Subject: Robot pianist for exhibition halls

Hello,

We equip science museums and exhibition halls, and we want a life-size humanoid robot that sits at an ordinary upright piano and plays it. It should have two arms, five-fingered hands, a head that turns and nods, and a foot that works the right pedal. We expect to sell 12 a year.

The piano stays as it is. Its 52 white keys are 23.5 mm wide and span 1,222 mm. Their tops are 740 mm above the floor and go down 10 mm. The pedal's top is 75 mm high and takes 30 N over 15 mm. The robot must reach all 88 keys, span an octave with one hand and play four notes a second with each hand. One finger must be able to strike with 15 N. Between pieces it holds things out to visitors, so each hand must carry 1.5 kg at arm's length.

It runs all day indoors from a 230 V socket, with 600 W for drives and electronics. Seated, it may be 1,500 mm high at most, and whatever it sits on may take 450 mm front to back and 900 mm across. Keep the whole robot under 80 kg, so that two people can move it on a trolley.

Visitors come close. We need an emergency stop to ISO 13850. Stopped arms must not drop, an attendant must be able to free a trapped hand, and a visitor's push must not topple the robot. No cable may hang outside.

Each robot may cost us €60,000 to build. We are a special-machine builder with our own milling, turning, sheet-metal and welding shops. Local suppliers do casting, moulding, forming, printing, grinding, gears, coating and circuit boards.

Regards,
Exhibits purchasing

## Design

**What the keyboard and the held load ask**

I put the shoulders 942 mm high, 205 mm either side of the middle and 630 mm behind the keys' front edge. The last white key is then 394 mm to the side of its shoulder. With the fingertip 70 mm into the key, the distance is √(394² + 700² + 202²) = 828 mm.

The heaviest steady load is an arm held level with 1.5 kg in the palm. With estimated masses the shoulder needs (2.3 × 0.81 + 0.9 × 0.62 + 1.4 × 0.41 + 1.1 × 0.2) × 9.81 = 32 N m. The same sum from the elbow gives 13.4 N m. At the wrist, hand and load ask 2.3 × 0.23 × 9.81 = 5.2 N m, and the last roll joint adds about 0.3.

**A still body with long arms**

A turning waist would allow shorter arms, but its drive would have to swing both arms and the head at every leap. Instead the arms are long: 355 mm upper arm, 230 forearm, 125 wrist and 226 from the flange to the fingertip, 936 mm in all. Waist, hips, knees and left ankle stay fixed. That saves drives, which the price aim favours.

Six axes would place a hand. I use seven in the arm and one more at the root of the palm, so the elbow can keep clear of the chest while the palm stays level.

**Fourteen joints in three sizes**

A fingertip 12.6 mm wide on a 23.5 mm key has 5.4 mm to spare on each side, but less between the black keys. A planetary gearbox with 0.2° of play at the shoulder alone would use 936 × 0.0035 = 3.3 mm of that. Strain wave gears avoid this play.

Buying fourteen finished actuators per robot works against the €60,000. I buy gear sets, frameless motors and bearings, and turn the aluminium cases in our own shop. The rating is the lesser of the gear's mean load and motor torque × 100 × 0.7:

- Shoulder pitch and swing: 0.5 N m motor, 35 N m against 32.
- Upper-arm roll and elbow: the gear limits them to 14 N m against 13.4.
- Forearm roll, wrist yaw and flange roll: 0.08 N m motor, 5.6 N m against about 5.5.

The smaller 0.23 N m motor would give the shoulder only 16 N m. One crossed roller bearing carries each output and its tilting load. At the hinges, a ball bearing in the fork's second cheek helps. The screws that clamp the flexsplines should hold 77, 42 and 13 N m by friction against peaks of 70, 36 and 11. That is an estimate still to be tested.

Tees and fork arms are milled from 7075-T6. Their covers are printed nylon.

**Fingers that strike with 15 N**

A straight finger is 42 + 36 = 78 mm long, but its outer joint curls along with the knuckle, so at the key it acts like a lever of about 110 mm: 15 N asks 15 × 0.11 = 1.65 N m at the knuckle. Tendons from the forearm would be pulled by every wrist movement, so the fingers' motors lie in the palm and the thumb's in its own first link. A 12 mm gearmotor may give only 0.3 N m. I limit it to 1 A, or 0.27 N m, and add a 10:1 worm set: 0.27 × 10 × 0.65 = 1.76 N m, or 16 N at the tip.

Each worm set sits in a milled cradle. A finger's cradle swings on two journals and the thumb's housing on two trunnions, so the micro servo that spreads the digit only drives. Knuckles are 22 mm apart. A steel link curls the outer joint along with the knuckle.

An octave is 7 × 23.5 = 164.5 mm. With the thumb 28° out and the little finger 9° out, the tips are 51 + 154 sin 28° + 33 + 80 sin 9° = 169 mm apart. Their limits are 55° and 15°.

**Foot and head**

Raised 22°, the front 25 mm of the right sole clears the 75 mm pedal. The lever is then 197 mm, so 30 N asks 5.9 N m of a bought actuator rated at 7. The neck uses two bought servos with a peak of 3.3 N m each.

**Frame, seat and skin**

A 76.2 mm square aluminium tube is the spine. Both arms stretched out load it with about 70 N m, which tilts its top by 70,000 × 396 / (69,000 × 1.17 million) = 0.0003 rad, or about 0.3 mm at the hands. The cables run inside it.

The pedestal is welded from 38.1 × 1.6 mm steel tube and thin sheet, and holds the electrics. At about 41 kg it keeps the weight low.

Twelve sets a year don't pay for injection moulds. Torso and leg shells are vacuum-formed ABS, which needs 2° and 3° of draft. Smaller and more intricate covers are printed, the visor in resin and the others in PA12, and need no tools. The frame is plate, bar and tube: sawn, laser-cut or milled.

**Cables through the joints**

One thin lead with power and data runs down each arm from driver board to driver board, through the hollow shafts. The guard tube in the larger joints has a 6.9 mm bore and the plug is 12 mm wide. So each lead is threaded bare and soldered into its board, and only its far end has a plug.

**Stopping near visitors**

The stop button has two channels. The computer halts the axes, and 0.5 s later two contactors cut the motors' 48 V. Spring brakes then close in the shoulder, upper-arm and elbow joints: 0.45 × 100 = 45 N m against 32. Each arm has its own release button at its end of the pedestal, because one for both would let the other arm sink too. While held, it opens that arm's four brakes, so an attendant can lift the arm away. Even all eight brakes take only 32 W from a 50 W converter, but the driver boards' own draw is still to be added.

The wrist joints and the neck have no brakes, which keeps them small.

**Assembly and service**

The pedestal is welded and coated first, then come spine, yoke, neck servos and inner shoulder modules. Modules are built on the bench. While the motor's encoder ring is pressed on, the bare front end of the shaft stands on an anvil, so the force bypasses the ball bearings. Each arm is built outward. The hands are built on the bench with fingers and board, bolted on, and then get their thumbs and shells. The electrics slide out on a tray behind the rear door. To change a finger motor, the finger is taken out of the hand, one set screw is loosened and the motor is drawn out backward.

**Check against the brief**

- All 88 keys: 936 mm of arm for 828 mm. Met for distance; hand posture at the end keys and aim between the black ones are to be tested.
- Octave: met, 169 mm with travel left.
- Four notes a second: a 14° stroke and its return take 0.14 s at 200°/s, out of 0.25 s. To be tested with real acceleration.
- 15 N strike: the drive gives an estimated 16 N. This thin margin and the wear of the nylon links at their hexagon drive are to be tested. The worm wheel then carries 1.65 / 0.006 = 275 N, some 300 MPa if one tooth bears it alone: too much for phosphor bronze in the long run. It needs wider or coarser teeth before release. The palm joint's 4.8 N m peak limits a whole chord to 4.8 / 0.182 = 26 N, shared by its fingers.
- 1.5 kg at arm's length: within every rating on estimated masses, but elbow and wrist have only a few per cent in hand. To be tested.
- Pedal: force and height met, 5.9 of 7 N m. Only the front 25 mm of the sole may overlap it, and the foot is fixed 175 mm right of the middle, so whether it meets the pedal sideways is to be tested on the piano. The pedal's place must be asked of the buyer, and the leg set to suit.
- Height: met, 1,331 of 1,500 mm.
- Floor space: met, about 406 × 800 mm over anchor lugs and buttons, of 450 × 900.
- Mass: estimated at 69 of 80 kg, without the brakes and battery to be added; to be weighed.
- Power: the supply gives 48 V × 12.5 A = 600 W. Whether the fastest passages stay within it is to be tested.
- All-day running: ratings are continuous; heat and life are to be tested.
- Emergency stop: missed as drawn. It has two channels and monitored reset, but the button sits 370 mm above the floor on black paint; ISO 13850 recommends 600 to 1,700 mm and asks for a yellow ground. The button must move to a post at that height, on yellow; conformity is then to be assessed.
- Arms must not drop: missed in part. Shoulder and elbow hold; the computer lays the wrists down at a stop, but in a power cut they sink. Before the design is released, every joint from the forearm roll to the palm needs a spring brake too; the added weight and length may take elbow and wrist past their ratings, so both must be worked out again.
- Freeing a hand: missed in a power cut, otherwise to be tested. Each arm's release button is about 0.9 m from its fingertips on the end key, and 1.2 m when the arm is stretched out ahead, so one person can reach both. But the gears still resist, the fingers' worms among them, and the buttons do nothing in a power cut. Before the design is released, a battery must feed the release and the computer, which tells the drivers whose brakes to open. Battery and converter are to be worked out with the added brakes.
- Toppling: missed when free-standing, since an estimated 115 N on the head tips it backward. Where visitors can reach it, the front feet must be bolted to the floor, and the buyer has yet to say whether the halls allow that; the anchored robot is to be tested.
- Cables: missed in small part. None hangs loose, and a printed guard on the seat hides the pedal's lead, of which about 25 mm would lie open below the right thigh. But short lengths lie open beside the palm joint, and at the thumb's root when it is spread. Before the design is released, flexible sleeves must cover them, which may cost palm and thumb some travel.
- €60,000: not costed; parts and hours are still to be priced. Fixed legs and waist, own joint cases, three joint sizes and mould-free covers serve it.

None of the changes needed before release is in the model yet: it still lacks the added brakes, the battery, the flexible cable sleeves, the stronger worm wheels and the raised stop button.

design.py (build123d, millimetres) builds the pieces and their assembly, and ends with product, the parts list, where each made piece names the folder of its shop programs. Part 1 of 5:

FILE: design.py
"""Seated piano-playing humanoid: two seven-axis arms, two five-fingered hands, a neck and a pedal foot, on a box pedestal.

The robot faces -x; its left side is -y. Millimetres and degrees.
"""

import math
from bisect import bisect
from collections import defaultdict, namedtuple
from contextlib import contextmanager
from functools import cache, partial
from itertools import accumulate
from types import SimpleNamespace as Sizes

from build123d import *


# ---------------------------------------------------------------- skeleton
SEAT = 462  # top of the pedestal
SHOULDER_X, SHOULDER_Y, SHOULDER_Z = -70, 205, 942  # where A1 and A2 cross
UPPER_ARM, FOREARM, WRIST = 355, 230, 125  # shoulder to elbow, elbow to wrist, wrist to the hand's flange
UPPER_SEAM = 226  # shoulder to the face of A3
FORE_SEAM = 160  # elbow to the face of A5
CUFF = 44  # hand's flange to its pitch axis
LEFT, RIGHT = -1, 1
ARM_POSE = {LEFT: (-60, 50, -13, 105, 11, -55, 96, -18), RIGHT: (61, 75, 20, 94, -11, -75, -107, -25)}  # A1 to A7, hand pitch
HIP_X, HIP_Y, HIP_Z = -145, 175, 523
THIGH, SHIN = 342, 462
THIGH_DROP, SHIN_RAKE = 4, 19  # below the level; ahead of the plumb line
NECK_X, NOD_Z = 2, 1125  # where pan and nod cross

# ---------------------------------------------------------------- skin
# Torso, collar and neck: rows of (height, half width, front, back, fullness) from the side seam, which leans forward.
TORSO_LEAN, TORSO_FOOT, TORSO_WALL = 3, (-18, 0, 469), 3
TORSO = [(0, 176, -104, 118, 2.6), (36, 181, -109, 133, 2.7), (78, 179, -107, 140, 2.7), (139, 160, -88, 137, 2.7), (204, 126, -66, 121, 2.7), (259, 113, -66, 114, 2.7),
         (319, 122, -81, 125, 2.8), (379, 140, -94, 140, 3), (459, 161, -98, 151, 3.3), (514, 161, -87, 151, 3.3), (544, 151, -73, 146, 3.3), (562, 134, -60, 139, 3.3)]
COLLAR = [(562.3, 134, -60, 139, 3.3), (576, 104, -45, 131, 4), (593, 66, -25, 121, 4.6)]
NECK = [(593.3, 58, -14, 117, 4.6), (605, 49, -1, 108, 4.4), (623, 44, 8, 101, 3.8), (649, 42, 12, 98, 2.8), (673, 41, 14, 97, 2.2)]
ARM_HOLE, HIP_HOLE, HIP_HOLE_Y = 128, 148, 115
VENT_AT, VENT_SIZE = 486, (44, 64)  # the dark insert in the upper back
# Head: rows of (height, half width, front, back, fullness); the edges of skull and visor are (x, z).
HEAD = [(1104, 30, -81, -22, 2.4), (1124, 49, -85, 19, 2.5), (1142, 58, -86, 49, 2.5), (1175, 69, -86, 77, 2.6), (1230, 76, -85, 96, 2.6), (1266, 76, -79, 101, 2.6), (1286, 72, -71, 101, 2.6)]
CROWN, HEAD_WALL, NECK_HOLE = 1331, 2.5, 104
SKULL_EDGE = [(-57, 1090), (-61, 1160), (-63, 1228), (-57, 1272), (-38, 1295), (-7, 1304), (42, 1304), (84, 1300), (125, 1292)]
VISOR_EDGE = [(-67, 1090), (-71, 1160), (-73, 1230), (-65, 1277), (-43, 1302), (-8, 1317), (30, 1319), (62, 1311), (86, 1302), (125, 1294)]
FRAME_EDGE = [(-53, 1090), (-56, 1160), (-58, 1226), (-52, 1268), (-35, 1290), (-7, 1298), (42, 1298), (84, 1294), (125, 1286)]  # under the skull
# Limbs: rows of (distance along, half depth, half width along the hinge, corner radius[, shift in depth]).
LEG_TUBE, LEG_WALL, LEG_PLATE, LEG_POST, THIGH_WALL, SHIN_WALL = 38.1, 4.76, 9.53, 26, 2.6, 2.5
THIGH_SIDE, THIGH_WAIST = LEG_TUBE / 2 + LEG_POST + THIGH_WALL, 2  # the sides dip beside each disc
THIGH_ROWS = [(0, 56, THIGH_SIDE, 15), (48, 55.4, THIGH_SIDE, 18), (72, 54.6, THIGH_SIDE - THIGH_WAIST, 20), (105, 53, THIGH_SIDE, 23, 1), (150, 51, THIGH_SIDE, 25, 2),
              (245, 47.3, THIGH_SIDE, 21, 3), (276, 47, THIGH_SIDE - THIGH_WAIST, 20, 3), (298, 48, THIGH_SIDE, 18, 2), (THIGH, 51, THIGH_SIDE, 15)]
SHIN_ROWS = [(22, 47, 41, 30), (110, 50, 44, 36), (220, 47, 43, 36), (340, 38, 35, 29), (446, 31, 30, 24)]
FOOT_ROWS = [(-72, 12, 14, 11, -34), (-66, 25, 27, 20, -31), (-45, 35, 37, 22, -26), (0, 37, 40, 20, -24), (50, 34, 42, 20, -27), (110, 26, 45, 18, -35), (165, 21, 44, 16, -40), (195, 18, 33, 14, -41), (206, 9, 18, 8, -42)]
HIP_DISC, KNEE_DISC, ANKLE_DISC, DISC_H = 84, 74, 66, 6
DISC_HOLE, HEEL_HOLE = (12, 33, 5), (-30, -52, 6)  # x, z and diameter: in the inner hip discs, and in the heel's left side
PALM_ROWS = [(12, 19, 27, 11), (26, 21, 33, 11), (46, 21.5, 45, 10), (80, 21.5, 47.2, 9), (98, 21, 47.5, 8)]
CUFF_ROWS = [(0.5 - CUFF, 26, 26.4, 23), (-30, 25.5, 26.4, 20), (-12, 21.4, 26.4, 10)]
COVER_WALL, SEAM_W, SEAM_DEEP = 1.8, 0.8, 0.5
DRUM_SEAM, CUFF_SEAM, BROW_SEAM, CROWN_SEAM = 14, -25, 1245, (-43, 1310)  # degrees round the shoulder's drum; along the cuff; across the visor

# ---------------------------------------------------------------- joint modules
WASHER, BEARING_W, LIP, BOARD_T, BRAKE_L, BRAKE_D = 1.52, 4, 0.8, 1.6, 10, 42
FACE_GAP, LID_T, CHEEK, CAP_T, PILOT = 1.5, 2, 5, 3, 1  # clamp ring behind the output face; lid; fork cheek; end cap; depth of the flange's recess
CABLE, CABLE_BEND, CABLE_LIFT, NOTCH, SHAFT_FLAT = 3, 9, 3.3, 13, 0.4  # the notch takes the bus plug, Molex Pico-Lock 2.0, 12 wide
HEAD_ROOM, SPRING_ROOM, RING_PROUD, CLAMP_GAP = 5, 0.8, 1, 0.1  # over the board; behind the rear bearing; the roller bearing stands out of its seat; the clamps end short, so they press its rings


def module(**sizes):
    """A module's sizes, with the stations along its axis from the output face to the rear."""
    m = Sizes(**sizes)
    m.z_gear = m.z_roller + RING_PROUD
    m.z_washer = m.z_roller + m.roller[2]
    m.z_boss = m.z_washer + WASHER
    m.z_spline = m.z_boss + m.cup_l
    m.z_plate = m.z_spline + m.spline_w
    m.z_case = m.z_plate + BEARING_W + LIP
    m.z_flange = m.z_case + 1.2
    m.z_mount = m.z_flange + m.flange_t
    m.z_stack = m.z_case + 1 + m.winding
    m.z_end = 2 * m.half - FACE_GAP
    m.z_top = m.z_end - LID_T - HEAD_ROOM
    m.z_board = m.z_top - BOARD_T
    m.z_back = m.z_board - m.spacer - BRAKE_L * m.brake
    m.z_wall = m.z_back - BEARING_W - LIP
    m.z_floor = m.z_back - 0.6
    m.z_rear = m.z_floor - SPRING_ROOM - BEARING_W  # the rear bearing
    m.seat, m.hub, m.neck = m.shaft - 0.5, round(m.tube - 0.12, 1), round(m.tube + 1, 1)  # the shaft's ends; inside and outside of the output encoder's hub
    m.rated = min(m.mean, round(m.torque * RATIO * EFFICIENCY, 1))
    return m


# Gear sets 17 and 14 are of the high-torque series. nominal: their torque at 2000 rpm; mean: the most that they may carry on average.
# A joint is rated at the lesser of that and what its motor gives without a pause: 35, 14 and 5.6 N m. The arm held level with 1.5 kg asks 32 of the shoulder and 13 of the elbow.
RATIO, EFFICIENCY = 100, 0.7
REAR_12 = dict(shaft=12, shaft_bore=8.6, ball=18, tube=7.938, boss_bore=11, brake=True, spacer=4, board=43, board_pcd=33, board_hole=11, tracks=(8, 12.2), track=2.6, board_screw=20, lid_screw=25, rear="12")
M17 = module(name="17", od=76, half=52.5, flange_t=4, z_roller=6.5, roller=(30, 55, 10, 42.1, 3.8), output=44, output_pcd=36, output_m=4, dowel=3, tie_pcd=67, tie_m=3, tie_l=55, closing_l=50,
             spline=60, spline_w=6.5, spline_pcd=54, spline_m=3, spline_l=16, cup=43.2, cup_l=20, boss=27.2, boss_t=3, boss_pcd=19, boss_m=5, boss_l=12, case=59, skirt=55,
             stator=48, stack=18, winding=3.5, gap=33, rotor_bore=24, lead=18.5, torque=0.5, nominal=31, mean=51, peak=70, speed=180, grams=(71, 49, 70, 28, 46, 152, 60), **REAR_12)
M14 = module(name="14", od=62, half=47.5, flange_t=4.5, z_roller=6, roller=(25, 41, 8, 32.7, 3), output=36, output_pcd=30, output_m=3, dowel=3, tie_pcd=55, tie_m=2.5, tie_l=50, closing_l=45,
             spline=50, spline_w=6, spline_pcd=44, spline_m=2.5, spline_l=16, cup=35.6, cup_l=17.5, boss=23, boss_t=2.4, boss_pcd=17, boss_m=4, boss_l=10, case=48.5, skirt=45,
             stator=38, stack=14, winding=3, gap=25, rotor_bore=17, lead=16, torque=0.23, nominal=10, mean=14, peak=36, speed=180, grams=(29, 21, 45, 18, 27, 77, 31), **REAR_12)
M11 = module(name="11", od=52, half=38.5, flange_t=6.3, z_roller=6, roller=(20, 36, 8, 27.7, 3), output=31, output_pcd=24.5, output_m=2.5, dowel=2.5, tie_pcd=45, tie_m=2.5, tie_l=50, closing_l=40,
             spline=40, spline_w=5, spline_pcd=35, spline_m=2, spline_l=14, cup=27.9, cup_l=14.5, boss=18.5, boss_t=2, boss_pcd=13.5, boss_m=2.5, boss_l=8, case=39, skirt=35.6,
             stator=30, stack=8, winding=3, gap=19, rotor_bore=13, lead=12.3, torque=0.08, nominal=5, mean=8.9, peak=11, speed=360, grams=(24, 16, 25, 10, 15, 32, 10),
             shaft=10, shaft_bore=7, ball=15, tube=6.35, boss_bore=8.2, brake=False, spacer=6, board=34, board_pcd=26, board_hole=9.5, tracks=(7.2, 9.9), track=1.6, board_screw=12, lid_screw=18, rear="10")
BOARD_SCREWS, LEAD_ANGLE, BRAKE_ANGLE, ONWARD_ANGLE, CLOSING_SCREWS, CLOSING_M = (60, 180, 300), 240, 28, 120, (30, 210), 2.5
IDLER = (17, 23)  # ball bearing 6703 in the second cheek

# ---------------------------------------------------------------- arm links
# Each stage: a tee on the roll module before it holds a hinge module, whose fork holds the next roll module.
# Tee: neck length, half width along the hinge, inside and outside of the side walls, web, turn of the dowels; its cover's rows and screws.
# Fork: reach to the next face, cheek radius, arm width, cable slot, the bends of the arm's inside and outside (y, z); its cover's rows, window and screw.
SHOULDER = Sizes(name="Shoulder", link="Upper arm", before=M17, hinge=M17, after=M14, neck=54, half=24, walls=(22.5, 26.5), web=6, clock=0, drum=41, tee_screws=[-45],
                 tee_rows=[(-53.5, 37, 35, 26), (-35, 37, 35, 22), (-8, 37, 35, 16)], reach=UPPER_SEAM, cheek=26, width=28, slot=6.6, inner=[(29, 100)], outer=[(36, 104)], window=(38.3, 84, 20), screw=(36, 93),
                 rows=[(0, 41, 59.5, 8), (34, 38.5, 59.4, 13), (62, 35, 52.6, 19), (100, 33.5, 42, 26), (140, 32.9, 35.5, 31), (180, 32.8, 32.8, 32.6), (UPPER_SEAM - 1, 32.8, 32.8, 32.6)])
ELBOW = Sizes(name="Elbow", link="Forearm", before=M14, hinge=M14, after=M11, neck=UPPER_ARM - UPPER_SEAM, half=19.5, walls=(18.5, 22), web=6, clock=0, drum=36, tee_screws=[-100, -50],
              tee_rows=[(UPPER_SEAM - UPPER_ARM - 0.3, 32.6, 32.4, 32.2), (-60, 32.6, 32.2, 32), (-8, 32.6, 31.6, 24)], reach=FORE_SEAM, cheek=21, width=24, slot=6.6, inner=[], outer=[], window=(33, 68, 24), screw=(38, 54),
              rows=[(0, 36, 54.5, 8), (30, 33, 54.4, 13), (56, 29.5, 45, 17), (84, 28, 32, 24), (112, 27.8, 27.9, 27.6), (FORE_SEAM - 1, 27.8, 27.8, 27.6)])
WRIST_STAGE = Sizes(name="Wrist", link="Wrist", before=M11, hinge=M11, after=M11, neck=FOREARM - FORE_SEAM, half=16.8, walls=(16.3, 19), web=7, clock=90, drum=30, tee_screws=[-45],
                    tee_rows=[(FORE_SEAM - FOREARM - 0.3, 27.8, 27.4, 25), (-40, 27.6, 27.2, 24), (-8, 27.4, 26.6, 20)], reach=WRIST, cheek=18.5, width=22, slot=5.2, inner=[], outer=[], window=(28, 44, 16), screw=(31, 39),
                    rows=[(0, 30, 45.5, 6.5), (27, 28.6, 45.4, 11), (40, 28, 39, 16), (52, 27.8, 31.5, 23), (68, 27.8, 27.9, 27.6), (WRIST - 6.5, 27.8, 27.8, 27.6)])
STAGES = (SHOULDER, ELBOW, WRIST_STAGE)
FOOT_T, WEB_R, ARM_R, RING_GAP = 6, 3.3, 6.6, 2  # tee's foot; inside radii of tee and fork arm; half the gap between the arms' half rings

# ---------------------------------------------------------------- hand (x ahead, y left, z up from the pitch axis)
PITCH_D, PITCH_TAIL, PITCH_HALF, PITCH_SHOULDER, PITCH_PCD, PITCH_OUT_PCD = 34, 24, 19, 8.8, 29, 17
CUFF_TEE = Sizes(name="Cuff", before=M11, neck=CUFF, half=16.8, walls=(16.3, 19), web=5, clock=90, tee_screws=[-30])
BLOCK_X, BLOCK_Y, BRIDGE_Z, PALM_PLATE, BRIDGE_T, PALM_SPLIT = (19, 38), 23, -16.6, 2.66, 1.9, -2  # the plate lies on z = 0, the bridge under BRIDGE_Z
FINGER_YS, KNUCKLE_X, SPREAD_BACK = (-33, -11, 11, 33), 104, 22
STRIKE_POSE, THUMB_STRIKE_POSE, CURL_POSE, STRIKE_RANGE = 14, 0, 30, (-15, 45)
PROXIMAL, DISTAL, FINGER_LINK, LUG_R, LUG_ANGLE, CRANK_R = 42, 36, 34.5, 10.6, 15, 5
FINGER_MOTOR_D, FINGER_MOTOR_L, FINGER_NECK, FINGER_HEAD, FINGER_HUB, DRIVE_HEX = 12, 43, 13, 9, 10, 6.35
WORM_MODULE, WHEEL_TEETH, WORM_STARTS, WORM_D, WORM_BORE, WHEEL_W, WHEEL_BORE, THRUST_BALL = 0.6, 20, 2, 5, 6.5, 4, 14, 3
JOURNAL, SPREAD_BUSH = 6, (7, 2.4, 11, 0.5)  # the cradle's two pivots; outside, length, flange and its thickness of their bushes
SERVO_L, SERVO_W, SERVO_H, SERVO_NOSE, SERVO_EAR, SERVO_SQUARE, EAR_DROP, EAR_T = 23.5, 8, 16.8, 5, 2.6, 2.8, 4, 1.7
THUMB_X, THUMB_Y, THUMB_DIP, THUMB_SHUT, THUMB_OUT, THUMB_D, THUMB_L, THUMB_RISE, TRUNNION_D = 16, 51, 18, 10, 14, 26, 77, 4.5, 12
THUMB_SCREWS = (9, 17)  # along the bracket's back
BLOCK_SCREWS = [(33, -12), (33, 12), (24, 0)]
HAND_BOARD_SCREWS, HAND_BOARD_GAP = [(24, -17), (24, 17), (54.5, -22.5), (54.5, 22.5)], 4
MOTOR_SOCKETS, SERVO_SOCKETS = [(48.8, -29), (44.5, -17.5), (44.5, 17.5), (48.8, 29), (46.5, 0)], [(54.5, -29), (54, -8), (54, 8), (54.5, 29), (54, 0)]  # four fingers, then the thumb
BUS_SOCKET, PITCH_SOCKET = (23, 6.5), (23, -7.5)  # their mouths, toward the wrist
PALM_SCREWS, KNUCKLE_POST_YS = [(72, -22), (72, 22)], (-22, 22)

# ---------------------------------------------------------------- frame, neck and legs
SPINE, SPINE_WALL, SPINE_X, PLUG, FRAME_T = 76.2, 4.8, -10, 25, 9.53
PELVIS_T, PELVIS_BOLTS = 12, [(x, y) for x in (-75, 55) for y in (-70, 70)]
YOKE_BOTTOM, YOKE_TOP, YOKE_X, YOKE_SIDE = 870, 1014, (-95, 45), 9.53
YOKE_Y = SHOULDER_Y - SHOULDER.neck - M17.z_mount - YOKE_SIDE  # inside of the side plates
YOKE_SCREWS, COLLAR_SCREWS, NECK_LEGS = (-80, 30), [(-55, 74), (53, 104)], 32
SHELL_POSTS, POST_Y, PAD_T = (520, YOKE_BOTTOM + FRAME_T / 2), 22, 3
HUB_BOARD, HUB_SCREWS, HUB_GAP = (76, 70), [(x, y) for x in (-80, -12) for y in (-31, 31)], 6
HUB_X = -46
NECK_SERVO, NECK_SERVO_NOSE, HORN_T, HORN_PCD, NECK_WALL = (46.5, 28.5, 34), 11.25, 2, 16, 4.8
DECK_Z, DECK_T, BULKHEAD_X, HEAD_LUGS, CAMERA_Z = 1172, 5, -18, (1205, 1264), 1236
MAGNET_D, MAGNET_T, VISOR_MAGNETS = 10, 3, [(-68, 0, DECK_Z + DECK_T), (BULKHEAD_X - 10, 0, 1301)]  # where each pair meets
ANKLE_D, ANKLE_L, ANKLE_PCD, ANKLE_CHEEK, SOLE_Z = 50, 38, 34, 46, 50.3
SOLE_T = {LEFT: 12, RIGHT: 3}  # the left sole stands on the floor and props the robot against tipping forward; the right one rocks
SHIN_POSTS, SHIN_TUBE_END, PLATE_LAP, HIP_FOOT_T, HIP_BLOCK = (120, 340), SHIN - 60, 40, 3.04, 63.5

# ---------------------------------------------------------------- pedestal
BOX_X, BOX_Y, PANEL, SEAT_T, SKIRT = 370, 750, 1.52, 3.04, 30  # a spanner passes under the skirt
TUBE, TUBE_WALL, FOOT_H, LOCK_NUT, FOOT_PLATE, TRAY_T = 38.1, 1.6, 24, 5, 12.7, 2.28
POST_X, RAIL_Y = BOX_X / 2 - PANEL - TUBE / 2, BOX_Y / 2 - PANEL - TUBE / 2
FRAME_BOTTOM, FRAME_TOP = FOOT_H + LOCK_NUT + FOOT_PLATE, SEAT - SEAT_T
TRAY_Z = FRAME_BOTTOM + TUBE
HIP_SCREWS, HIP_SCREW_Y, HIP_DOWEL_Y, LAMP_X, PEDAL_LEAD = (-POST_X, -125), 22, 26, 128, (-100, HIP_Y + 10)
HIP_MIDDLE, ANCHOR_LUG = sum(HIP_SCREWS) / 2, 42
FAN_AT, INLET_AT, BOND_AT, STOP_AT, RESET_AT, NETWORK_AT = (-70, 200), (80, 140), (125, 140), (80, 370), (-10, 370), (-80, 370)  # x, z on the far end
RELEASE_AT, GUARD_AT = (-10, 310), (80, 300)
DOOR_SCREWS, DOOR_BOND_AT = [(y, z) for y in (-RAIL_Y, RAIL_Y) for z in (90, 245, 400)], (300, 140)
TRAY_SCREWS, EARTH_AT = [(x, y) for x in (-POST_X, POST_X) for y in (-280, 280)], (120, 290)
# Units on the tray: middle, length, width, height, pitch of the tapped holes in the base.
UNITS = {"Power supply": ((-10, 200), 225, 124, 41, (150, 50)), "Converter": ((-80, 70), 110, 60, 30, (90, 0)), "Contactor 1": ((12, 70), 60, 45, 70, (44, 0)),
         "Contactor 2": ((80, 70), 60, 45, 70, (44, 0)), "Inrush limiter": ((10, 12), 60, 40, 35, (44, 0)), "Release converter": ((115, -200), 55, 45, 25, (40, 0)),
         "Pedal fuse": ((80, 12), 60, 30, 45, (44, 0)), "Safety relay": ((-80, -10), 100, 67.5, 90, (80, 0)), "Shunt regulator": ((80, -40), 94, 41, 35, (76, 0)), "Computer": ((-10, -200), 180, 130, 55, (140, 100))}


# ================================================================ modelling helpers
def polar(radius, angle, z=0):
    return Vector(radius * math.cos(math.radians(angle)), radius * math.sin(math.radians(angle)), z)


def between(rows, s):
    """The row at distance s, on curves that pass through the given rows and never overshoot them."""
    rates = [[(v - u) / (b[0] - a[0]) for u, v in zip(a, b)] for a, b in zip(rows, rows[1:])]
    slopes = [rates[0], *([2 * p * q / (p + q) if p * q > 0 else 0 for p, q in zip(a, b)] for a, b in zip(rates, rates[1:])), rates[-1]]
    k = min(max(bisect([r[0] for r in rows], s) - 1, 0), len(rows) - 2)
    h = rows[k + 1][0] - rows[k][0]
    t = (s - rows[k][0]) / h
    return [(1 + 2 * t) * (1 - t) ** 2 * a + t * (1 - t) ** 2 * h * p + t * t * (3 - 2 * t) * b + t * t * (t - 1) * h * q for a, b, p, q in zip(rows[k], rows[k + 1], slopes[k], slopes[k + 1])]


def stations(rows, count):
    """Rows at even distances along the surface."""
    fine = [between(rows, rows[0][0] + (rows[-1][0] - rows[0][0]) * k / 2000) for k in range(2001)]
    run = [0, *accumulate(math.dist(a[:3], b[:3]) for a, b in zip(fine, fine[1:]))]
    return [fine[bisect(run, run[-1] * k / (count - 1) + 1e-9) - 1] for k in range(count)]


def blend(rows, wall=0.0, start=False, end=False, count=12, draft=0.0):
    """A smooth solid along z through rounded rectangles. start, end: closed by half a barrel about y. With wall: the room inside it. draft: of its sides, from y = 0."""
    rows = [(*r, 0)[:5] for r in rows]
    faces = []
    for z, depth, width, corner, shift in stations(rows, count):
        ahead = between(rows, z + 0.1)
        dx, dy = (wall * math.hypot(1, (b - a) / 0.1) for a, b in ((depth, ahead[1]), (width, ahead[2])))
        depth, width = depth - dx, width - dy
        corner = min(corner - wall, depth - 0.2, width - 0.2)
        half = [(depth - draft * width, -width, corner), *[(depth, 0)] * bool(draft), (depth - draft * width, width, corner)]
        wire = Wire.make_rect(2 * depth, 2 * width)
        faces.append(Pos(shift, 0, z) * (outline(*half, *((-x, -y, *r) for x, y, *r in half)) if draft else Face(wire).fillet_2d(corner, wire.vertices())))
    solid = Solid.make_loft([f.outer_wire() for f in faces])
    for closed, face, turn in ((start, faces[0], 1), (end, faces[-1], -1)):
        if closed:
            middle = face.center()
            half = face.split(Plane(middle, z_dir=(1, 0, 0)))
            solid = solid.fuse(Solid.revolve(half, 180, Axis(middle, (0, turn, 0))))
    return solid


def section(x, half, front, back, n, mid, draft):
    """The outline across X at x: half wide at z = mid, from z = front to back; n: 2 an ellipse, 6 nearly square."""
    edges = []
    for high in (back - mid, front - mid):
        lean = draft * abs(high)
        turns = [k * math.pi / 400 for k in range(401)]
        rise = [abs(math.sin(t)) ** (2 / n) if 0 < k < 400 else 0 for k, t in enumerate(turns)]
        fine = [Vector(x, (half - lean * r) * math.copysign(abs(math.cos(t)) ** (2 / n), math.cos(t)), mid + high * r) for t, r in zip(turns, rise)]
        run = [0, *accumulate((b - a).length for a, b in zip(fine, fine[1:]))]
        spots = [(bisect(run, s := run[-1] * k / 12) - 1, s) for k in range(1, 12)]
        points = [fine[0], *(fine[i] + (fine[i + 1] - fine[i]) * ((s - run[i]) / (run[i + 1] - run[i])) for i, s in spots), fine[-1]]
        ways = [Vector(0, -lean, way * high).normalized() * (run[-1] / 12) for way in (1, -1)]
        edges.append(Edge.make_spline(points, ways, parameters=list(range(13)), scale=False))
    return Wire(edges)


def inset(rows, s, wall, even=False):
    """The row at s, a wall's thickness further in. even: a little fuller, so that the wall is no thicker in the corners."""
    near = [(between(rows, s + wall * math.sin(k / 12)), wall * math.cos(k / 12)) for k in range(-18, 19)]
    half, front, back = (way * max(way * row[i] + rest for row, rest in near) for i, way in ((1, -1), (2, 1), (3, -1)))
    n = between(rows, s)[4]
    return s, half, front, back, n + even * wall * (math.sqrt(2) - 2 ** (1 / n)) * n * n / math.log(2) / math.hypot(half, (back - front) / 2)


def body(rows, wall=0.0, seam=None, dome=None, count=20, draft=0.0):
    """A smooth solid along X through rows, widest at z = seam or in its middle, closed at X = dome. With wall: the room inside it."""
    laid = [inset(rows, row[0], wall, seam is not None) for row in stations(rows, count)]
    if dome:
        x1, half, front, back, n = laid[-1]
        middle, deep = (front + back) / 2, (back - front) / 2
        laid += [(x1 + (dome - wall - x1) * math.sqrt(1 - f * f), half * f, middle - deep * f, middle + deep * f, n) for f in (0.96, 0.88, 0.77, 0.65, 0.52, 0.39, 0.26, 0.13)]
    return Solid.make_loft([section(*r, (r[2] + r[3]) / 2 if seam is None else seam, draft) for r in laid])


def hollow(outer, inner):
    """The wall between two skins, open at the ends that they share."""
    ends = [(a, b) for a in outer.faces().filter_by(GeomType.PLANE) for b in inner.faces().filter_by(GeomType.PLANE) if abs((a.center() - b.center()).dot(a.normal_at())) < 1e-4]
    faces = [f for f in (*outer.faces(), *inner.faces()) if not any(f.is_same(end) for pair in ends for end in pair)]
    return Solid(Shell([*faces, *(Face(a.outer_wire(), [b.outer_wire()]) for a, b in ends)])).fix()


def turned(*corners):
    """A ring about z from the corners (r, z[, chamfer]) of its section."""
    points = []
    for k, (r, z, *edge) in enumerate(corners):
        for other in (corners[k - 1], corners[(k + 1) % len(corners)]) if edge else [None]:
            points.append(Vector(r, 0, z) + ((Vector(other[0] - r, 0, other[1] - z).normalized() * edge[0]) if other else Vector()))
    return Solid.revolve(Face(Wire.make_polygon(points)), 360, Axis.Z)


def ring(inner, outer, z0, z1, edge=0.2):
    return turned((inner / 2, z0, edge), (outer / 2, z0, edge), (outer / 2, z1, edge), (inner / 2, z1, edge))


def rod(at, along, d, length):
    return Solid.make_cylinder(d / 2, length, Plane(at, z_dir=along))


def socket(at, along, d, depth, edge=0.3):
    """A bore with its lead-in, to be cut out."""
    return Plane(at, z_dir=along) * turned((0, 0), (d / 2 + edge, 0), (d / 2, edge), (d / 2, depth), (0, depth))


def block(x, y, z):
    """A box between the pairs x, y and z."""
    low = Vector(min(x), min(y), min(z))
    return Solid.make_box(*(Vector(max(x), max(y), max(z)) - low), Plane(low))


def outline(*corners):
    """A flat face from its corners (x, y[, radius])."""
    face = Face(Wire.make_polygon([c[:2] for c in corners]))
    for x, y, *radius in corners:
        if radius:
            face = face.fillet_2d(radius[0], [face.vertices().sort_by_distance((x, y, 0))[0]])
    return face


def prism(face, plane, start, end):
    """The face, laid on the plane and drawn along its normal."""
    return Solid.extrude(plane.offset(start) * face, plane.z_dir * (end - start))


def capsule(a, b, ra, rb):
    """The flat hull of two circles."""
    a, b = Vector(*a), Vector(*b)
    way, spread = math.degrees(math.atan2((b - a).Y, (b - a).X)), math.degrees(math.acos((ra - rb) / (b - a).length))
    p, q = ([c + polar(r, way + side * spread) for c, r in ((a, ra), (b, rb))] for side in (1, -1))
    return Face(Wire([Edge.make_line(p[0], p[1]), Edge.make_three_point_arc(p[1], b + polar(rb, way), q[1]), Edge.make_line(q[1], q[0]), Edge.make_three_point_arc(q[0], a - polar(ra, way), p[0])]))


X, Y, Z = Vector(1, 0, 0), Vector(0, 1, 0), Vector(0, 0, 1)
SIDE = Plane((0, 0, 0), x_dir=X, z_dir=-Y)  # sketches in (x, z), drawn along -y
PITCH = {1.6: 0.35, 2: 0.4, 2.5: 0.45, 3: 0.5, 4: 0.7, 5: 0.8, 6: 1, 8: 1.25, 10: 1.5}
CORE = {1.6: 1.25, 2: 1.6, 2.5: 2.05, 3: 2.5, 4: 3.3, 5: 4.2, 6: 5, 8: 6.8, 10: 8.5}
CLEAR = {1.6: 1.8, 2: 2.4, 2.5: 2.9, 3: 3.4, 4: 4.5, 5: 5.5, 6: 6.6, 8: 9}
HEADS = {1.6: (3, 1.5), 2: (3.8, 1.5), 2.5: (4.5, 2), 3: (5.5, 2.5), 4: (7, 3), 5: (8.5, 4), 6: (10, 5), 8: (13, 6)}  # ISO 4762: head, key
Hole = namedtuple("Hole", "at along d depth through tap thread sink bore ream", defaults=(True, 0, 0, 0, None, False))


def clear(at, along, m, depth, sink=False, bore=0):
    """A clearance hole, countersunk or with a counterbore of that depth."""
    return Hole(Vector(at), Vector(along), CLEAR[m], depth, sink=2.24 * m + 0.1 if sink else 0, bore=(HEADS[m][0] + 0.5, bore) if bore else None)


def tapped(at, along, m, length, through=False):
    """A tapped hole through that thickness, or a blind one for a screw that goes in by that length."""
    if through:
        return Hole(Vector(at), Vector(along), CORE[m], length, True, m, length)
    thread = round(length + 1.5 * PITCH[m] + 0.15, 1)
    return Hole(Vector(at), Vector(along), CORE[m], round(thread + 1.5 * PITCH[m] + 0.15, 1), False, m, thread)


def plain(at, along, d, depth, through=True, ream=False):
    return Hole(Vector(at), Vector(along), d, depth, through, ream=ream)


def drill(holes, sculpted=False):
    """Cuts the holes from the part being built. A blind one ends in the drill's point. sculpted: through a lofted skin, as splines."""
    for h in holes:
        r = (h.tap or h.d) / 2
        steps = [(h.sink / 2 + 1.5, -1.5), (r, h.sink / 2 - r)] if h.sink else [(h.bore[0] / 2, 0), (h.bore[0] / 2, h.bore[1]), (r, h.bore[1])] if h.bore else [(r, 0)]
        if h.through:
            steps += [(r, h.depth), (0, h.depth)]
        else:
            steps += [(r, h.thread), (h.d / 2, h.thread)] * bool(h.tap) + [(h.d / 2, h.depth), (0, h.depth + 0.3 * h.d)]
        cutter = turned((0, steps[0][1]), *steps)
        add(Plane(h.at, z_dir=h.along) * (cutter.transform_geometry(Matrix()) if sculpted else cutter), mode=Mode.SUBTRACT)


def circle_of(pcd, z=0, angles=range(0, 360, 60)):
    return [polar(pcd / 2, a, z) for a in angles]


def threads(holes):
    """The tapped holes of a bought unit, as the product lists them."""
    return [{"male": False, "d": h.tap, "pitch": PITCH[h.tap], "from": list(h.at), "to": list(h.at + h.along * h.thread)} for h in holes if h.tap]


def point(frame, *p):
    return (frame * Pos(*p)).position


def heading(frame, way):
    return point(frame, way) - frame.position


def framed(at, z, x=None):
    return Location(Plane(at, x_dir=x, z_dir=z))


# ================================================================ standard parts
def make_cap_screw(m, length):
    head, key = HEADS[m]
    with BuildPart() as screw:
        add(turned((0, -length), (m / 2, -length, 0.6 * PITCH[m]), (m / 2, 0), (head / 2, 0), (head / 2, m, 0.08 * m), (0, m)))
        with BuildSketch(Plane.XY.offset(m)):
            RegularPolygon(key / 2, 6, major_radius=False)
        extrude(amount=-0.55 * m, mode=Mode.SUBTRACT)
    return screw.part


def make_sunk_screw(m, length):
    with BuildPart() as screw:
        add(turned((0, -length), (m / 2, -length, 0.6 * PITCH[m]), (m / 2, -0.62 * m), (1.12 * m, 0), (0, 0)))
        with BuildSketch():
            RegularPolygon(0.32 * m, 6, major_radius=False)
        extrude(amount=-0.44 * m, mode=Mode.SUBTRACT)
    return screw.part


def make_tapping_screw(d, length):
    with BuildPart() as screw:
        add(turned((0, -length), (0.1 * d, -length), (d / 2, 0.8 * d - length), (d / 2, 0), (0.95 * d, 0), (0.95 * d, 0.48 * d), (0.62 * d, 0.83 * d), (0, 0.83 * d)))
        with Locations((0, 0, 0.83 * d)), PolarLocations(0, 2, angular_range=180):
            Box(0.9 * d, 0.2 * d, 0.8 * d, mode=Mode.SUBTRACT)
    return screw.part


def make_set_screw(m, length):
    with BuildPart() as screw:
        add(turned((0, -length), (m / 2, -length, 0.3), (m / 2, 0), (0, 0)))
        with BuildSketch():
            RegularPolygon(0.26 * m, 6, major_radius=False)
        extrude(amount=-0.4 * m, mode=Mode.SUBTRACT)
    return screw.part


def make_ball(d):
    with BuildPart() as ball:
        Sphere(d / 2)
    return ball.part


def make_dowel(d, length):
    with BuildPart() as dowel:
        add(turned((0, 0), (d / 2, 0, d / 10), (d / 2, length, d / 10), (0, length)))
    return dowel.part


def make_ring(inner, outer, length, edge=0.2):
    """Spacers, washers and bushes."""
    with BuildPart() as part:
        add(ring(inner, outer, 0, length, edge))
    return part.part


def make_bearing_ring(bore, outside, outer):
    """Of a sealed thin-section bearing. The row of balls is one ridge on the inner ring, which runs in the outer ring's groove."""
    way, z = 1 if outer else -1, BEARING_W / 2
    seat, r = (outside if outer else bore) / 2, (bore + outside) / 4 - 0.2 + 0.025 * way
    with BuildPart() as part:
        add(turned((seat, 0, 0.2), (r, 0, 0.2), (r, z - 0.7), (r + 0.6, z - 0.3), (r + 0.6, z + 0.3), (r, z + 0.7), (r, BEARING_W, 0.2), (seat, BEARING_W, 0.2)))
    return part.part


def post_holes(m, length):
    return [tapped((0, 0, length), -Z, m, min(8, length - 5))]


def make_post(m, length):
    """A male-female hexagon stand-off; its stud points to -z."""
    with BuildPart() as post:
        with BuildSketch():
            RegularPolygon(m - 0.5, 6, major_radius=False)
        extrude(amount=length)
        add(turned((0, -2 * m), (m / 2, -2 * m, 0.3), (m / 2, 0), (0, 0)))
        drill(post_holes(m, length))
    return post.part


# ================================================================ joint module: z runs from the output face to the rear
OUTPUT_SCREWS, OUTPUT_DOWELS = (60, 120, 240, 300), (0, 180)
DOWEL_L, DOWEL_IN, HUB_SEAT, BUSH_HOLE = 8, 4.5, 3, 14  # the bus plug passes the tee's foot
TUBE_START, TUBE_DROP, RING_DROP, SHAFT_DROP = 6.5, 0.6, 2.4, 4.4  # tube, encoder rings and shaft end this far under the board


def output_flange_holes(m):
    """The last one seats the cable tube, which stops on the drill's cone."""
    spigot, pilot = m.z_washer - CLAMP_GAP, m.z_boss + m.boss_t - 0.5
    return [*(tapped(p, Z, m.output_m, m.z_roller, True) for p in circle_of(m.output_pcd, 0, OUTPUT_SCREWS)),
            *(plain(p, Z, m.dowel - 0.02, m.z_roller, ream=True) for p in circle_of(m.output_pcd, 0, OUTPUT_DOWELS)),
            *(tapped(p, -Z, m.boss_m, m.boss_l - m.boss_t - WASHER - CLAMP_GAP) for p in circle_of(m.boss_pcd, spigot, range(30, 360, 60))),
            plain((0, 0, pilot), -Z, round(m.tube + 0.05, 1), pilot - TUBE_START, False)]


def make_output_flange(m):
    bore, _, _, pitch, _ = m.roller
    throat, pilot, spigot, end = round(m.tube - 0.65, 1) / 2, m.boss_bore / 2 - 0.01, m.z_washer - CLAMP_GAP, m.z_boss + m.boss_t - 0.5
    with BuildPart() as flange:
        add(turned((m.output_pcd / 2 - 4 if m is M11 else 8.5, 0), (m.output / 2, 0, 0.4), (m.output / 2, m.z_roller - 0.4), (pitch / 2 - 0.5, m.z_roller - 0.4), (pitch / 2 - 0.5, m.z_roller),
                   (bore / 2 - 0.01, m.z_roller), (bore / 2 - 0.01, spigot, 0.4), (pilot, spigot), (pilot, end, 0.25), (throat, end), (throat, 4.5)))  # the flare lets the cable turn
        drill(output_flange_holes(m))
    return flange.part


def tube_length(m):
    return m.z_board - TUBE_DROP - TUBE_START


def make_cable_tube(m):
    with BuildPart() as tube:
        with BuildSketch():
            Circle(m.tube / 2)
            Circle(m.tube / 2 - 0.5, mode=Mode.SUBTRACT)
        extrude(amount=tube_length(m))
        with BuildSketch(Plane.XY.offset(tube_length(m))):
            Circle(m.tube)
            Circle(m.hub / 2, mode=Mode.SUBTRACT)
        extrude(amount=-HUB_SEAT, mode=Mode.SUBTRACT)
    return tube.part


def make_v_ring(m):
    """Grips the cable tube; its lip, bent 0.3 on the wave generator at z = 0, keeps the grease out of the hollow shaft."""
    r, lip = m.tube / 2 - 0.15, m.seat / 2 + 1.2
    with BuildPart() as seal:
        add(turned((r, -4.5, 0.3), (lip - 0.6, -4.5, 0.3), (lip - 0.6, -2.4), (r + 1, -2.2), (lip + 0.3, -0.2), (lip, 0.3), (r, -1.5)))
    return seal.part


def make_cable_bush(m):
    """Sits in the board, whose underside is z = 0: the cable tube's rear bearing, and a bell mouth over the edges of tube and board."""
    bore, hole, neck, top = m.tube / 2 - 0.5, m.board_hole / 2 + 0.045, m.neck / 2 + 0.06, BOARD_T + 1.3  # pressed in, its bore closes by 0.05
    with BuildPart() as bush:
        add(turned((neck, 0.3 - RING_DROP, 0.2), (hole, 0.3 - RING_DROP, 0.2), (hole, BOARD_T), (hole + 1.5, BOARD_T), (hole + 1.5, top), (bore + 3, top), (bore + 1.2, top - 0.8), (bore, 1), (bore, 0), (neck, 0)))
    return bush.part


def make_clamp_washer(m):
    """Draws the roller bearing's inner ring against the flange."""
    with BuildPart() as washer:
        with BuildSketch() as face:
            Circle(m.roller[3] / 2 - 0.6)
            Circle(m.boss_pcd / 2 - 0.8, mode=Mode.SUBTRACT)
            with PolarLocations(m.boss_pcd / 2, 6, 30):
                Circle(m.boss_m / 2 + 0.15, mode=Mode.SUBTRACT)
            fillet([v for v in face.vertices() if abs(math.hypot(v.X, v.Y) - m.boss_pcd / 2 + 0.8) < 1e-3], 0.4)
        extrude(amount=WASHER)
    return washer.part


def clamp_ring_holes(m):
    """For the six screws that tie the module to its link, and for two that keep it shut without them."""
    return [clear(p, Z, size, m.z_gear - 2 * CLAMP_GAP - FACE_GAP, bore=size + 0.2) for size, angles in ((m.tie_m, range(0, 360, 60)), (CLOSING_M, CLOSING_SCREWS)) for p in circle_of(m.tie_pcd, FACE_GAP, angles)]


def make_clamp_ring(m):
    """Centres on the roller bearing's outer ring, and presses it into the gear case."""
    seal, throat, seat, rim = m.output / 2 + 3, m.output / 2 + 0.5, m.roller[1] / 2 + 0.02, m.z_gear - 2 * CLAMP_GAP
    with BuildPart() as clamp:
        add(turned((seal, FACE_GAP, 0.3), (m.od / 2, FACE_GAP, 0.4), (m.od / 2, rim, 0.3), (seat, rim, 0.2), (seat, m.z_roller), (throat, m.z_roller), (throat, FACE_GAP + 3), (seal, FACE_GAP + 3)))
        drill(clamp_ring_holes(m))
    return clamp.part


def gear_case_holes(m):
    half = (m.z_flange - m.z_gear) / 2 + 0.5  # drilled from both ends
    return [plain((h.at.X, h.at.Y, z), way, h.d, half) for z, way in ((m.z_gear, Z), (m.z_flange, -Z)) for h in clamp_ring_holes(m)]


def make_gear_case(m):
    seat, rib, bore = m.roller[1] / 2 + 0.01, m.roller[1] / 2 - 1.6, m.spline / 2 + 0.01
    with BuildPart() as case:
        add(turned((seat, m.z_gear, 0.4), (m.od / 2, m.z_gear, 0.3), (m.od / 2, m.z_flange, 0.3), (bore, m.z_flange, 0.4), (bore, m.z_washer + 2.5), (rib, m.z_washer + 2.5), (rib, m.z_washer), (seat, m.z_washer)))
        drill(gear_case_holes(m))
    return case.part


def spline_screws(m, z):
    return circle_of(m.spline_pcd, z, range(30, 360, 60))


def bearing_plate_holes(m):
    return [clear(p, -Z, m.spline_m, BEARING_W + LIP) for p in spline_screws(m, m.z_case)]


def make_bearing_plate(m):
    rim, seat = m.spline / 2 - 0.01, m.ball / 2 + 0.01
    with BuildPart() as plate:
        add(turned((seat - 1, m.z_plate), (rim, m.z_plate, 0.25), (rim, m.z_case, 0.25), (seat, m.z_case, 0.3), (seat, m.z_plate + LIP), (seat - 1, m.z_plate + LIP)))
        drill(bearing_plate_holes(m))
    return plate.part


def motor_case_holes(m):
    return [*(clear(p, Z, m.tie_m, m.flange_t) for p in circle_of(m.tie_pcd, m.z_flange)),
            *(tapped(p, Z, CLOSING_M, m.flange_t, True) for p in circle_of(m.tie_pcd, m.z_flange, CLOSING_SCREWS)),
            *(tapped(p, Z, m.spline_m, m.spline_l - (m.z_case - m.z_spline)) for p in spline_screws(m, m.z_case)),
            *(tapped(p, -Z, 2, BEARING_W + LIP, True) for p in circle_of(m.board_pcd, m.z_back, BOARD_SCREWS)),
            plain(polar(m.lead, LEAD_ANGLE, m.z_back), -Z, 3, BEARING_W + LIP)]


def make_motor_case(m):
    """The rear bearing slides in its seat. The lid centres in the skirt and sits on the board's spacers."""
    spigot, stator, seat, skirt = m.spline / 2 - 0.01, m.stator / 2 + 0.025, m.ball / 2 + 0.01, m.skirt / 2
    shoulder, room, lid = m.z_stack + m.stack, m.stator / 2 - 1.1, m.z_end - LID_T - 0.2
    with BuildPart() as case:
        add(turned((stator, m.z_case, 0.4), (spigot, m.z_case, 0.3), (spigot, m.z_flange), (m.od / 2, m.z_flange, 0.3), (m.od / 2, m.z_mount, 0.3), (m.case / 2, m.z_mount), (m.case / 2, m.z_end, 0.25),
                   (skirt + 0.6, m.z_end, 0.15), (skirt + 0.6, lid), (skirt, lid), (skirt, m.z_back), (seat - 1, m.z_back), (seat - 1, m.z_floor), (seat, m.z_floor), (seat, m.z_wall, 0.3),
                   (room, m.z_wall), (room, shoulder), (stator, shoulder)))
        add(block((skirt - 3, m.od), (-NOTCH / 2, NOTCH / 2), (m.z_top - 5, m.z_end + 1)), mode=Mode.SUBTRACT)  # the cable comes in here
        drill(motor_case_holes(m))
    return case.part


def make_wave_spring(m):
    """Three waves and a gap. It bears on the rear bearing's outer ring only, and is drawn 0.2 into it."""
    wide, thick, high = 1.1, 0.2, SPRING_ROOM + 0.2
    with BuildPart() as spring:
        for angle in range(5, 356, 10):
            middle = polar(m.ball / 2 - 0.1 - wide / 2, angle, -high / 2 + (high - thick) / 2 * math.sin(math.radians(3 * angle - 15)))
            with BuildSketch(Plane(middle, x_dir=polar(1, angle), z_dir=polar(1, angle + 90))):
                Rectangle(wide, thick)
        loft()
    return spring.part


def shaft_diameters(m):
    """The ends, the bearing seats and the rotor's seat, all ground."""
    return m.seat - 0.03, m.shaft + 0.004, m.rotor_bore - 0.03


def shaft_flats(m):
    """From where to where the flats run that drive the wave generator and the brake."""
    return [(m.z_spline - 0.5, m.z_plate - 0.5), (m.z_back + 0.2, m.z_board - SHAFT_DROP)][: 1 + m.brake]


def flat_key(m, z0, z1):
    """What a hub has over the shaft's flat."""
    return block((m.seat / 2 - SHAFT_FLAT + 0.02, m.seat / 2 + 0.5), (-2.5, 2.5), (z0, z1))


def make_rotor_shaft(m):
    (end, seat, rotor), collar = (d / 2 for d in shaft_diameters(m)), m.shaft / 2 + 0.7
    z0, z1, z2 = m.z_spline - 0.5, m.z_stack + m.stack + 1, m.z_board - SHAFT_DROP
    with BuildPart() as shaft:
        add(turned((m.shaft_bore / 2, z0, 0.3), (end, z0, 0.3), (end, m.z_plate - 0.5), (seat, m.z_plate - 0.2), (seat, m.z_case), (collar, m.z_case), (collar, m.z_stack - 1), (rotor, m.z_stack - 1, 0.3), (rotor, z1),
                   (rotor + 1, z1), (rotor + 1, z1 + 1.5), (collar, z1 + 1.5), (collar, m.z_rear), (seat, m.z_rear), (seat, m.z_rear + BEARING_W), (end, m.z_rear + BEARING_W + 0.3), (end, z2, 0.25), (m.shaft_bore / 2, z2, 0.25)))
        add([block((m.seat / 2 - SHAFT_FLAT, m.shaft), (-5, 5), span) for span in shaft_flats(m)], mode=Mode.SUBTRACT)
    return shaft.part


def lid_holes(m):
    return [clear(p, -Z, 2, LID_T, sink=True) for p in circle_of(m.board_pcd, m.z_end, BOARD_SCREWS)]


def make_lid(m):
    """Closes a hinge module; its hub carries the second cheek's bearing."""
    rim, hub, top = m.skirt / 2 + 0.585, IDLER[0] / 2 - 0.01, m.z_end + 0.5 + BEARING_W
    with BuildPart() as lid:
        add(turned((hub - 2, m.z_end - LID_T, 0.3), (rim, m.z_end - LID_T, 0.25), (rim, m.z_end), (hub + 0.8, m.z_end), (hub + 0.8, m.z_end + 0.5), (hub, m.z_end + 0.5), (hub, top, 0.3), (hub - 2, top, 0.3)))
        drill(lid_holes(m))
    return lid.part


def make_driver_board(m):
    with BuildPart() as board:
        with BuildSketch():
            Circle(m.board / 2)
            Circle(m.board_hole / 2, mode=Mode.SUBTRACT)
            with Locations(circle_of(m.board_pcd, 0, BOARD_SCREWS)):
                Circle(1.1, mode=Mode.SUBTRACT)
        extrude(amount=BOARD_T)
    return board.part


def make_roller_outer_ring(m):
    _, outer, width, pitch, roller = m.roller
    r, v, z = pitch / 2 + 0.25, 0.7 * roller, m.z_roller + width / 2
    with BuildPart() as part:
        add(turned((r, m.z_roller), (outer / 2, m.z_roller, 0.4), (outer / 2, m.z_washer, 0.4), (r, m.z_washer), (r, z + v), (r + v, z), (r, z - v)))
    return part.part


def make_roller_inner_ring(m):
    """The row of crossed rollers is one ridge."""
    bore, _, width, pitch, roller = m.roller
    r, v, z = pitch / 2, 0.7 * roller, m.z_roller + width / 2
    with BuildPart() as part:
        add(turned((bore / 2, m.z_roller, 0.4), (r - 0.25, m.z_roller), (r - 0.25, z - v), (r, z - v), (r + v, z), (r, z + v), (r - 0.25, z + v), (r - 0.25, m.z_washer), (bore / 2, m.z_washer, 0.4)))
    return part.part


def make_lip_seal(m):
    """Its lip is squeezed 0.3 by the flange, and its back 0.1 by the clamp ring."""
    r = m.output / 2
    with BuildPart() as seal:
        add(turned((r + 0.5, 0), (r + 3.1, 0, 0.3), (r + 3.1, 3, 0.4), (r + 0.5, 3), (r - 0.3, 2.2), (r + 0.5, 1)))
    return seal.part


def make_circular_spline(m):
    with BuildPart() as spline:
        add(ring(m.cup + 0.2, m.spline, m.z_spline, m.z_plate, 0.3))
        drill([plain(p, Z, 2.9 if m is M11 else 3.5, m.spline_w) for p in circle_of(m.spline_pcd, m.z_spline, range(30, 390, 30 if m is M17 else 60))])
    return spline.part


def make_flexspline(m):
    r, top = m.cup / 2, m.z_plate - 0.4
    with BuildPart() as cup:
        add(turned((m.boss_bore / 2, m.z_boss), (m.boss / 2, m.z_boss), (m.boss / 2, m.z_boss + 0.8), (r, m.z_boss + 0.8, 0.6), (r, top), (r - 0.5, top), (r - 0.5, m.z_boss + 1.3, 0.4),
                   (m.boss / 2, m.z_boss + 1.3), (m.boss / 2, m.z_boss + m.boss_t), (m.boss_bore / 2, m.z_boss + m.boss_t)))
        drill([plain(p, Z, m.boss_m + 0.3, m.boss_t) for p in circle_of(m.boss_pcd, m.z_boss, range(30, 360, 60))])
    return cup.part

def make_wave_generator(m):
    """A rigid hollow cam in its flexible bearing."""
    r, z0, z1 = m.cup / 2 - 0.6, m.z_spline - 0.5, m.z_plate - 0.5
    with BuildPart() as cam:
        add(turned((m.seat / 2, z0, 0.2), (r - 4, z0), (r - 4, z0 + 1), (r - 1.2, z0 + 1), (r - 1.2, z0), (r, z0, 0.4), (r, z1, 0.4), (r - 1.2, z1), (r - 1.2, z1 - 1), (r - 4, z1 - 1), (r - 4, z1), (m.seat / 2, z1, 0.15)))
        add(flat_key(m, z0, z1))
    return cam.part


def make_stator(m):
    outer, inner, z0, z1 = m.stator / 2, m.gap / 2, m.z_stack, m.z_stack + m.stack
    with BuildPart() as stator:
        add(turned((inner, z0), (inner + 1, z0), (inner + 1, z0 - m.winding, 0.8), (outer - 1.7, z0 - m.winding, 0.8), (outer - 1.7, z0), (outer, z0, 0.2), (outer, z1, 0.25),
                   (outer - 1.7, z1), (outer - 1.7, z1 + m.winding, 0.8), (inner + 1, z1 + m.winding, 0.8), (inner + 1, z1), (inner, z1)))
    return stator.part


def make_rotor(m):
    with BuildPart() as rotor:
        add(ring(m.rotor_bore, m.gap - 1, m.z_stack - 1, m.z_stack + m.stack + 1, 0.25))
    return rotor.part


def make_brake_body():
    """Friction plate, armature and coil, with a groove for the motor's leads."""
    with BuildPart() as brake:
        add(turned((8, 0), (BRAKE_D / 2, 0, 0.4), (BRAKE_D / 2, BRAKE_L, 0.4), (11, BRAKE_L), (11, 3.5), (14.2, 3.5), (14.2, 1.5), (8, 1.5)))
        drill([clear(p, Z, 2, BRAKE_L) for p in circle_of(M17.board_pcd, 0, BOARD_SCREWS)])
        add(Rot(0, 0, LEAD_ANGLE) * block((14.6, BRAKE_D), (-2, 2), (0, BRAKE_L)), mode=Mode.SUBTRACT)
    return brake.part


def make_brake_disc():
    """Slides on the shaft's flat."""
    with BuildPart() as disc:
        add(turned((M17.seat / 2, 0.2, 0.15), (7.5, 0.2), (7.5, 1.6), (13.8, 1.6), (13.8, 3.4), (7.5, 3.4), (7.5, 7), (M17.seat / 2, 7)))
        add(flat_key(M17, 0.2, 7))
    return disc.part


def make_motor_magnet(m):
    """A many-poled ring on a steel cup, whose wall screens it from the output's ring. It is pushed on up to the shaft's end; z = 0 is the board's underside."""
    bore, end, screen, rim = m.seat / 2 - 0.02, -SHAFT_DROP, m.tracks[0] + m.track / 2 + 0.4, m.tracks[1] + m.track / 2
    with BuildPart() as magnet:
        add(turned((bore, end - 2.2, 0.15), (bore + 1, end - 2.2), (bore + 1, end), (screen + 0.7, end), (screen + 0.7, end + 0.7), (rim, end + 0.7), (rim, -RING_DROP), (screen, -RING_DROP),
                   (screen, end + 0.6), (m.shaft_bore / 2, end + 0.6), (m.shaft_bore / 2, end), (bore, end)))
    return magnet.part


def make_output_magnet(m):
    """A two-poled ring on a hub that is pushed on up to the cable tube's end, and runs in the cable bush; z = 0 is the board's underside."""
    bore, rim, under = m.hub / 2 - 0.008, m.tracks[0] + m.track / 2, -RING_DROP - 1
    with BuildPart() as magnet:
        add(turned((bore, under, 0.15), (rim, under), (rim, -RING_DROP), (m.neck / 2, -RING_DROP), (m.neck / 2, -0.1, 0.2), (m.tube / 2 - 0.5, -0.1, 0.15), (m.tube / 2 - 0.5, -TUBE_DROP), (bore, -TUBE_DROP)))
    return magnet.part


# ================================================================ tee: the origin is on the hinge, y; its foot stands on the roll module at -z
def hinge_frame(m):
    """Where a hinge module lies in its tee: the cable notch looks toward the foot."""
    return framed((0, -m.half, 0), Y, -Z)


def tee_web(s):
    """The faces of the web, its bore and its outside."""
    y, bore, outer = (PITCH_SHOULDER, PITCH_TAIL, PITCH_D) if s is CUFF_TEE else (s.hinge.z_mount - s.hinge.half, s.hinge.case, s.hinge.od)
    return y, y + s.web, bore + 0.04, outer


def foot_holes(s, angles):
    return circle_of(s.before.output_pcd, -s.neck, [a + s.clock for a in angles])


def pitch_screws(y):
    return [Vector(p.X, y, p.Y) for p in circle_of(PITCH_PCD, 0, range(45, 360, 90))]


def tee_holes(s):
    y0, y1, _, _ = tee_web(s)
    m, foot = s.before, FOOT_T - PILOT
    web = [clear(p, Y, 2, s.web) for p in pitch_screws(y0)] if s is CUFF_TEE else [tapped(point(hinge_frame(s.hinge), p), Y, s.hinge.tie_m, s.web, True) for p in circle_of(s.hinge.tie_pcd, s.hinge.z_mount)]
    return [*web, *(clear(p, Z, m.output_m, foot) for p in foot_holes(s, OUTPUT_SCREWS)), *(plain(p, Z, m.dowel + 0.02, foot + 0.5, ream=True) for p in foot_holes(s, OUTPUT_DOWELS)),
            plain((0, 0, -s.neck), Z, BUSH_HOLE, foot), *(tapped((side * s.walls[1], 0, z), -X * side, 2, s.walls[1] - s.walls[0], True) for z in s.tee_screws for side in (1, -1))]


def tee_window(s):
    """For the cable: its width, its height and the height of its middle."""
    floor = FOOT_T - s.neck - PILOT
    high = min(30, -tee_web(s)[3] / 2 - 2 - floor)
    return 20, high, floor + high / 2


def make_window_edging(s):
    wide, high, z = tee_window(s)
    with BuildPart() as edging:
        with BuildSketch(SIDE.offset(-tee_web(s)[1])), Locations((0, z)):
            RectangleRounded(wide + 0.3, high + 0.3, WEB_R + 0.15)
            RectangleRounded(wide - 2, high - 2, WEB_R - 1, mode=Mode.SUBTRACT)
        extrude(amount=s.web)
    return edging.part


def make_tee(s):
    y0, y1, bore, outer = tee_web(s)
    inner, wall, sole = *s.walls, -s.neck - PILOT
    floor, free = sole + FOOT_T, outer / 2 + 0.8
    top = -16 if s is CUFF_TEE else -math.sqrt(free**2 - inner**2)  # the side walls end short of the module
    with BuildPart() as tee:
        add(block((-wall, wall), (-s.half, s.half), (sole, top)))
        add(prism(outline((-inner, floor, WEB_R), (inner, floor, WEB_R), (inner, 0), (-inner, 0)), SIDE, -s.half, s.half), mode=Mode.SUBTRACT)
        with BuildSketch(SIDE.offset(-y1)):
            Circle(outer / 2)
            touch = polar(outer / 2, math.degrees(math.atan2(top, wall) + math.acos(outer / 2 / math.hypot(wall, top))))
            bend = (ARM_R,) * (touch.X > wall)
            add(outline((-wall, floor), (wall, floor), (wall, top, *bend), (touch.X, touch.Y), (-touch.X, touch.Y), (-wall, top, *bend)))
            wide, high, z = tee_window(s)
            with Locations((0, z)):
                RectangleRounded(wide, high, WEB_R, mode=Mode.SUBTRACT)
        extrude(amount=s.web)
        add([socket((0, y0, 0), Y, bore, s.web), socket((0, 0, sole), Z, s.before.output + 0.04, PILOT)], mode=Mode.SUBTRACT)
        drill(tee_holes(s))
    return tee.part


def cover_bosses(skin, spots, x):
    """Bosses along x from the skin in to the frame at x, each sunk for an M2 screw."""
    for y, z in spots:
        add(skin & rod((x, y, z), X, 7.6, 40))
        drill([clear((x + 42.5, y, z), -X, 2, 42.5, bore=40)])
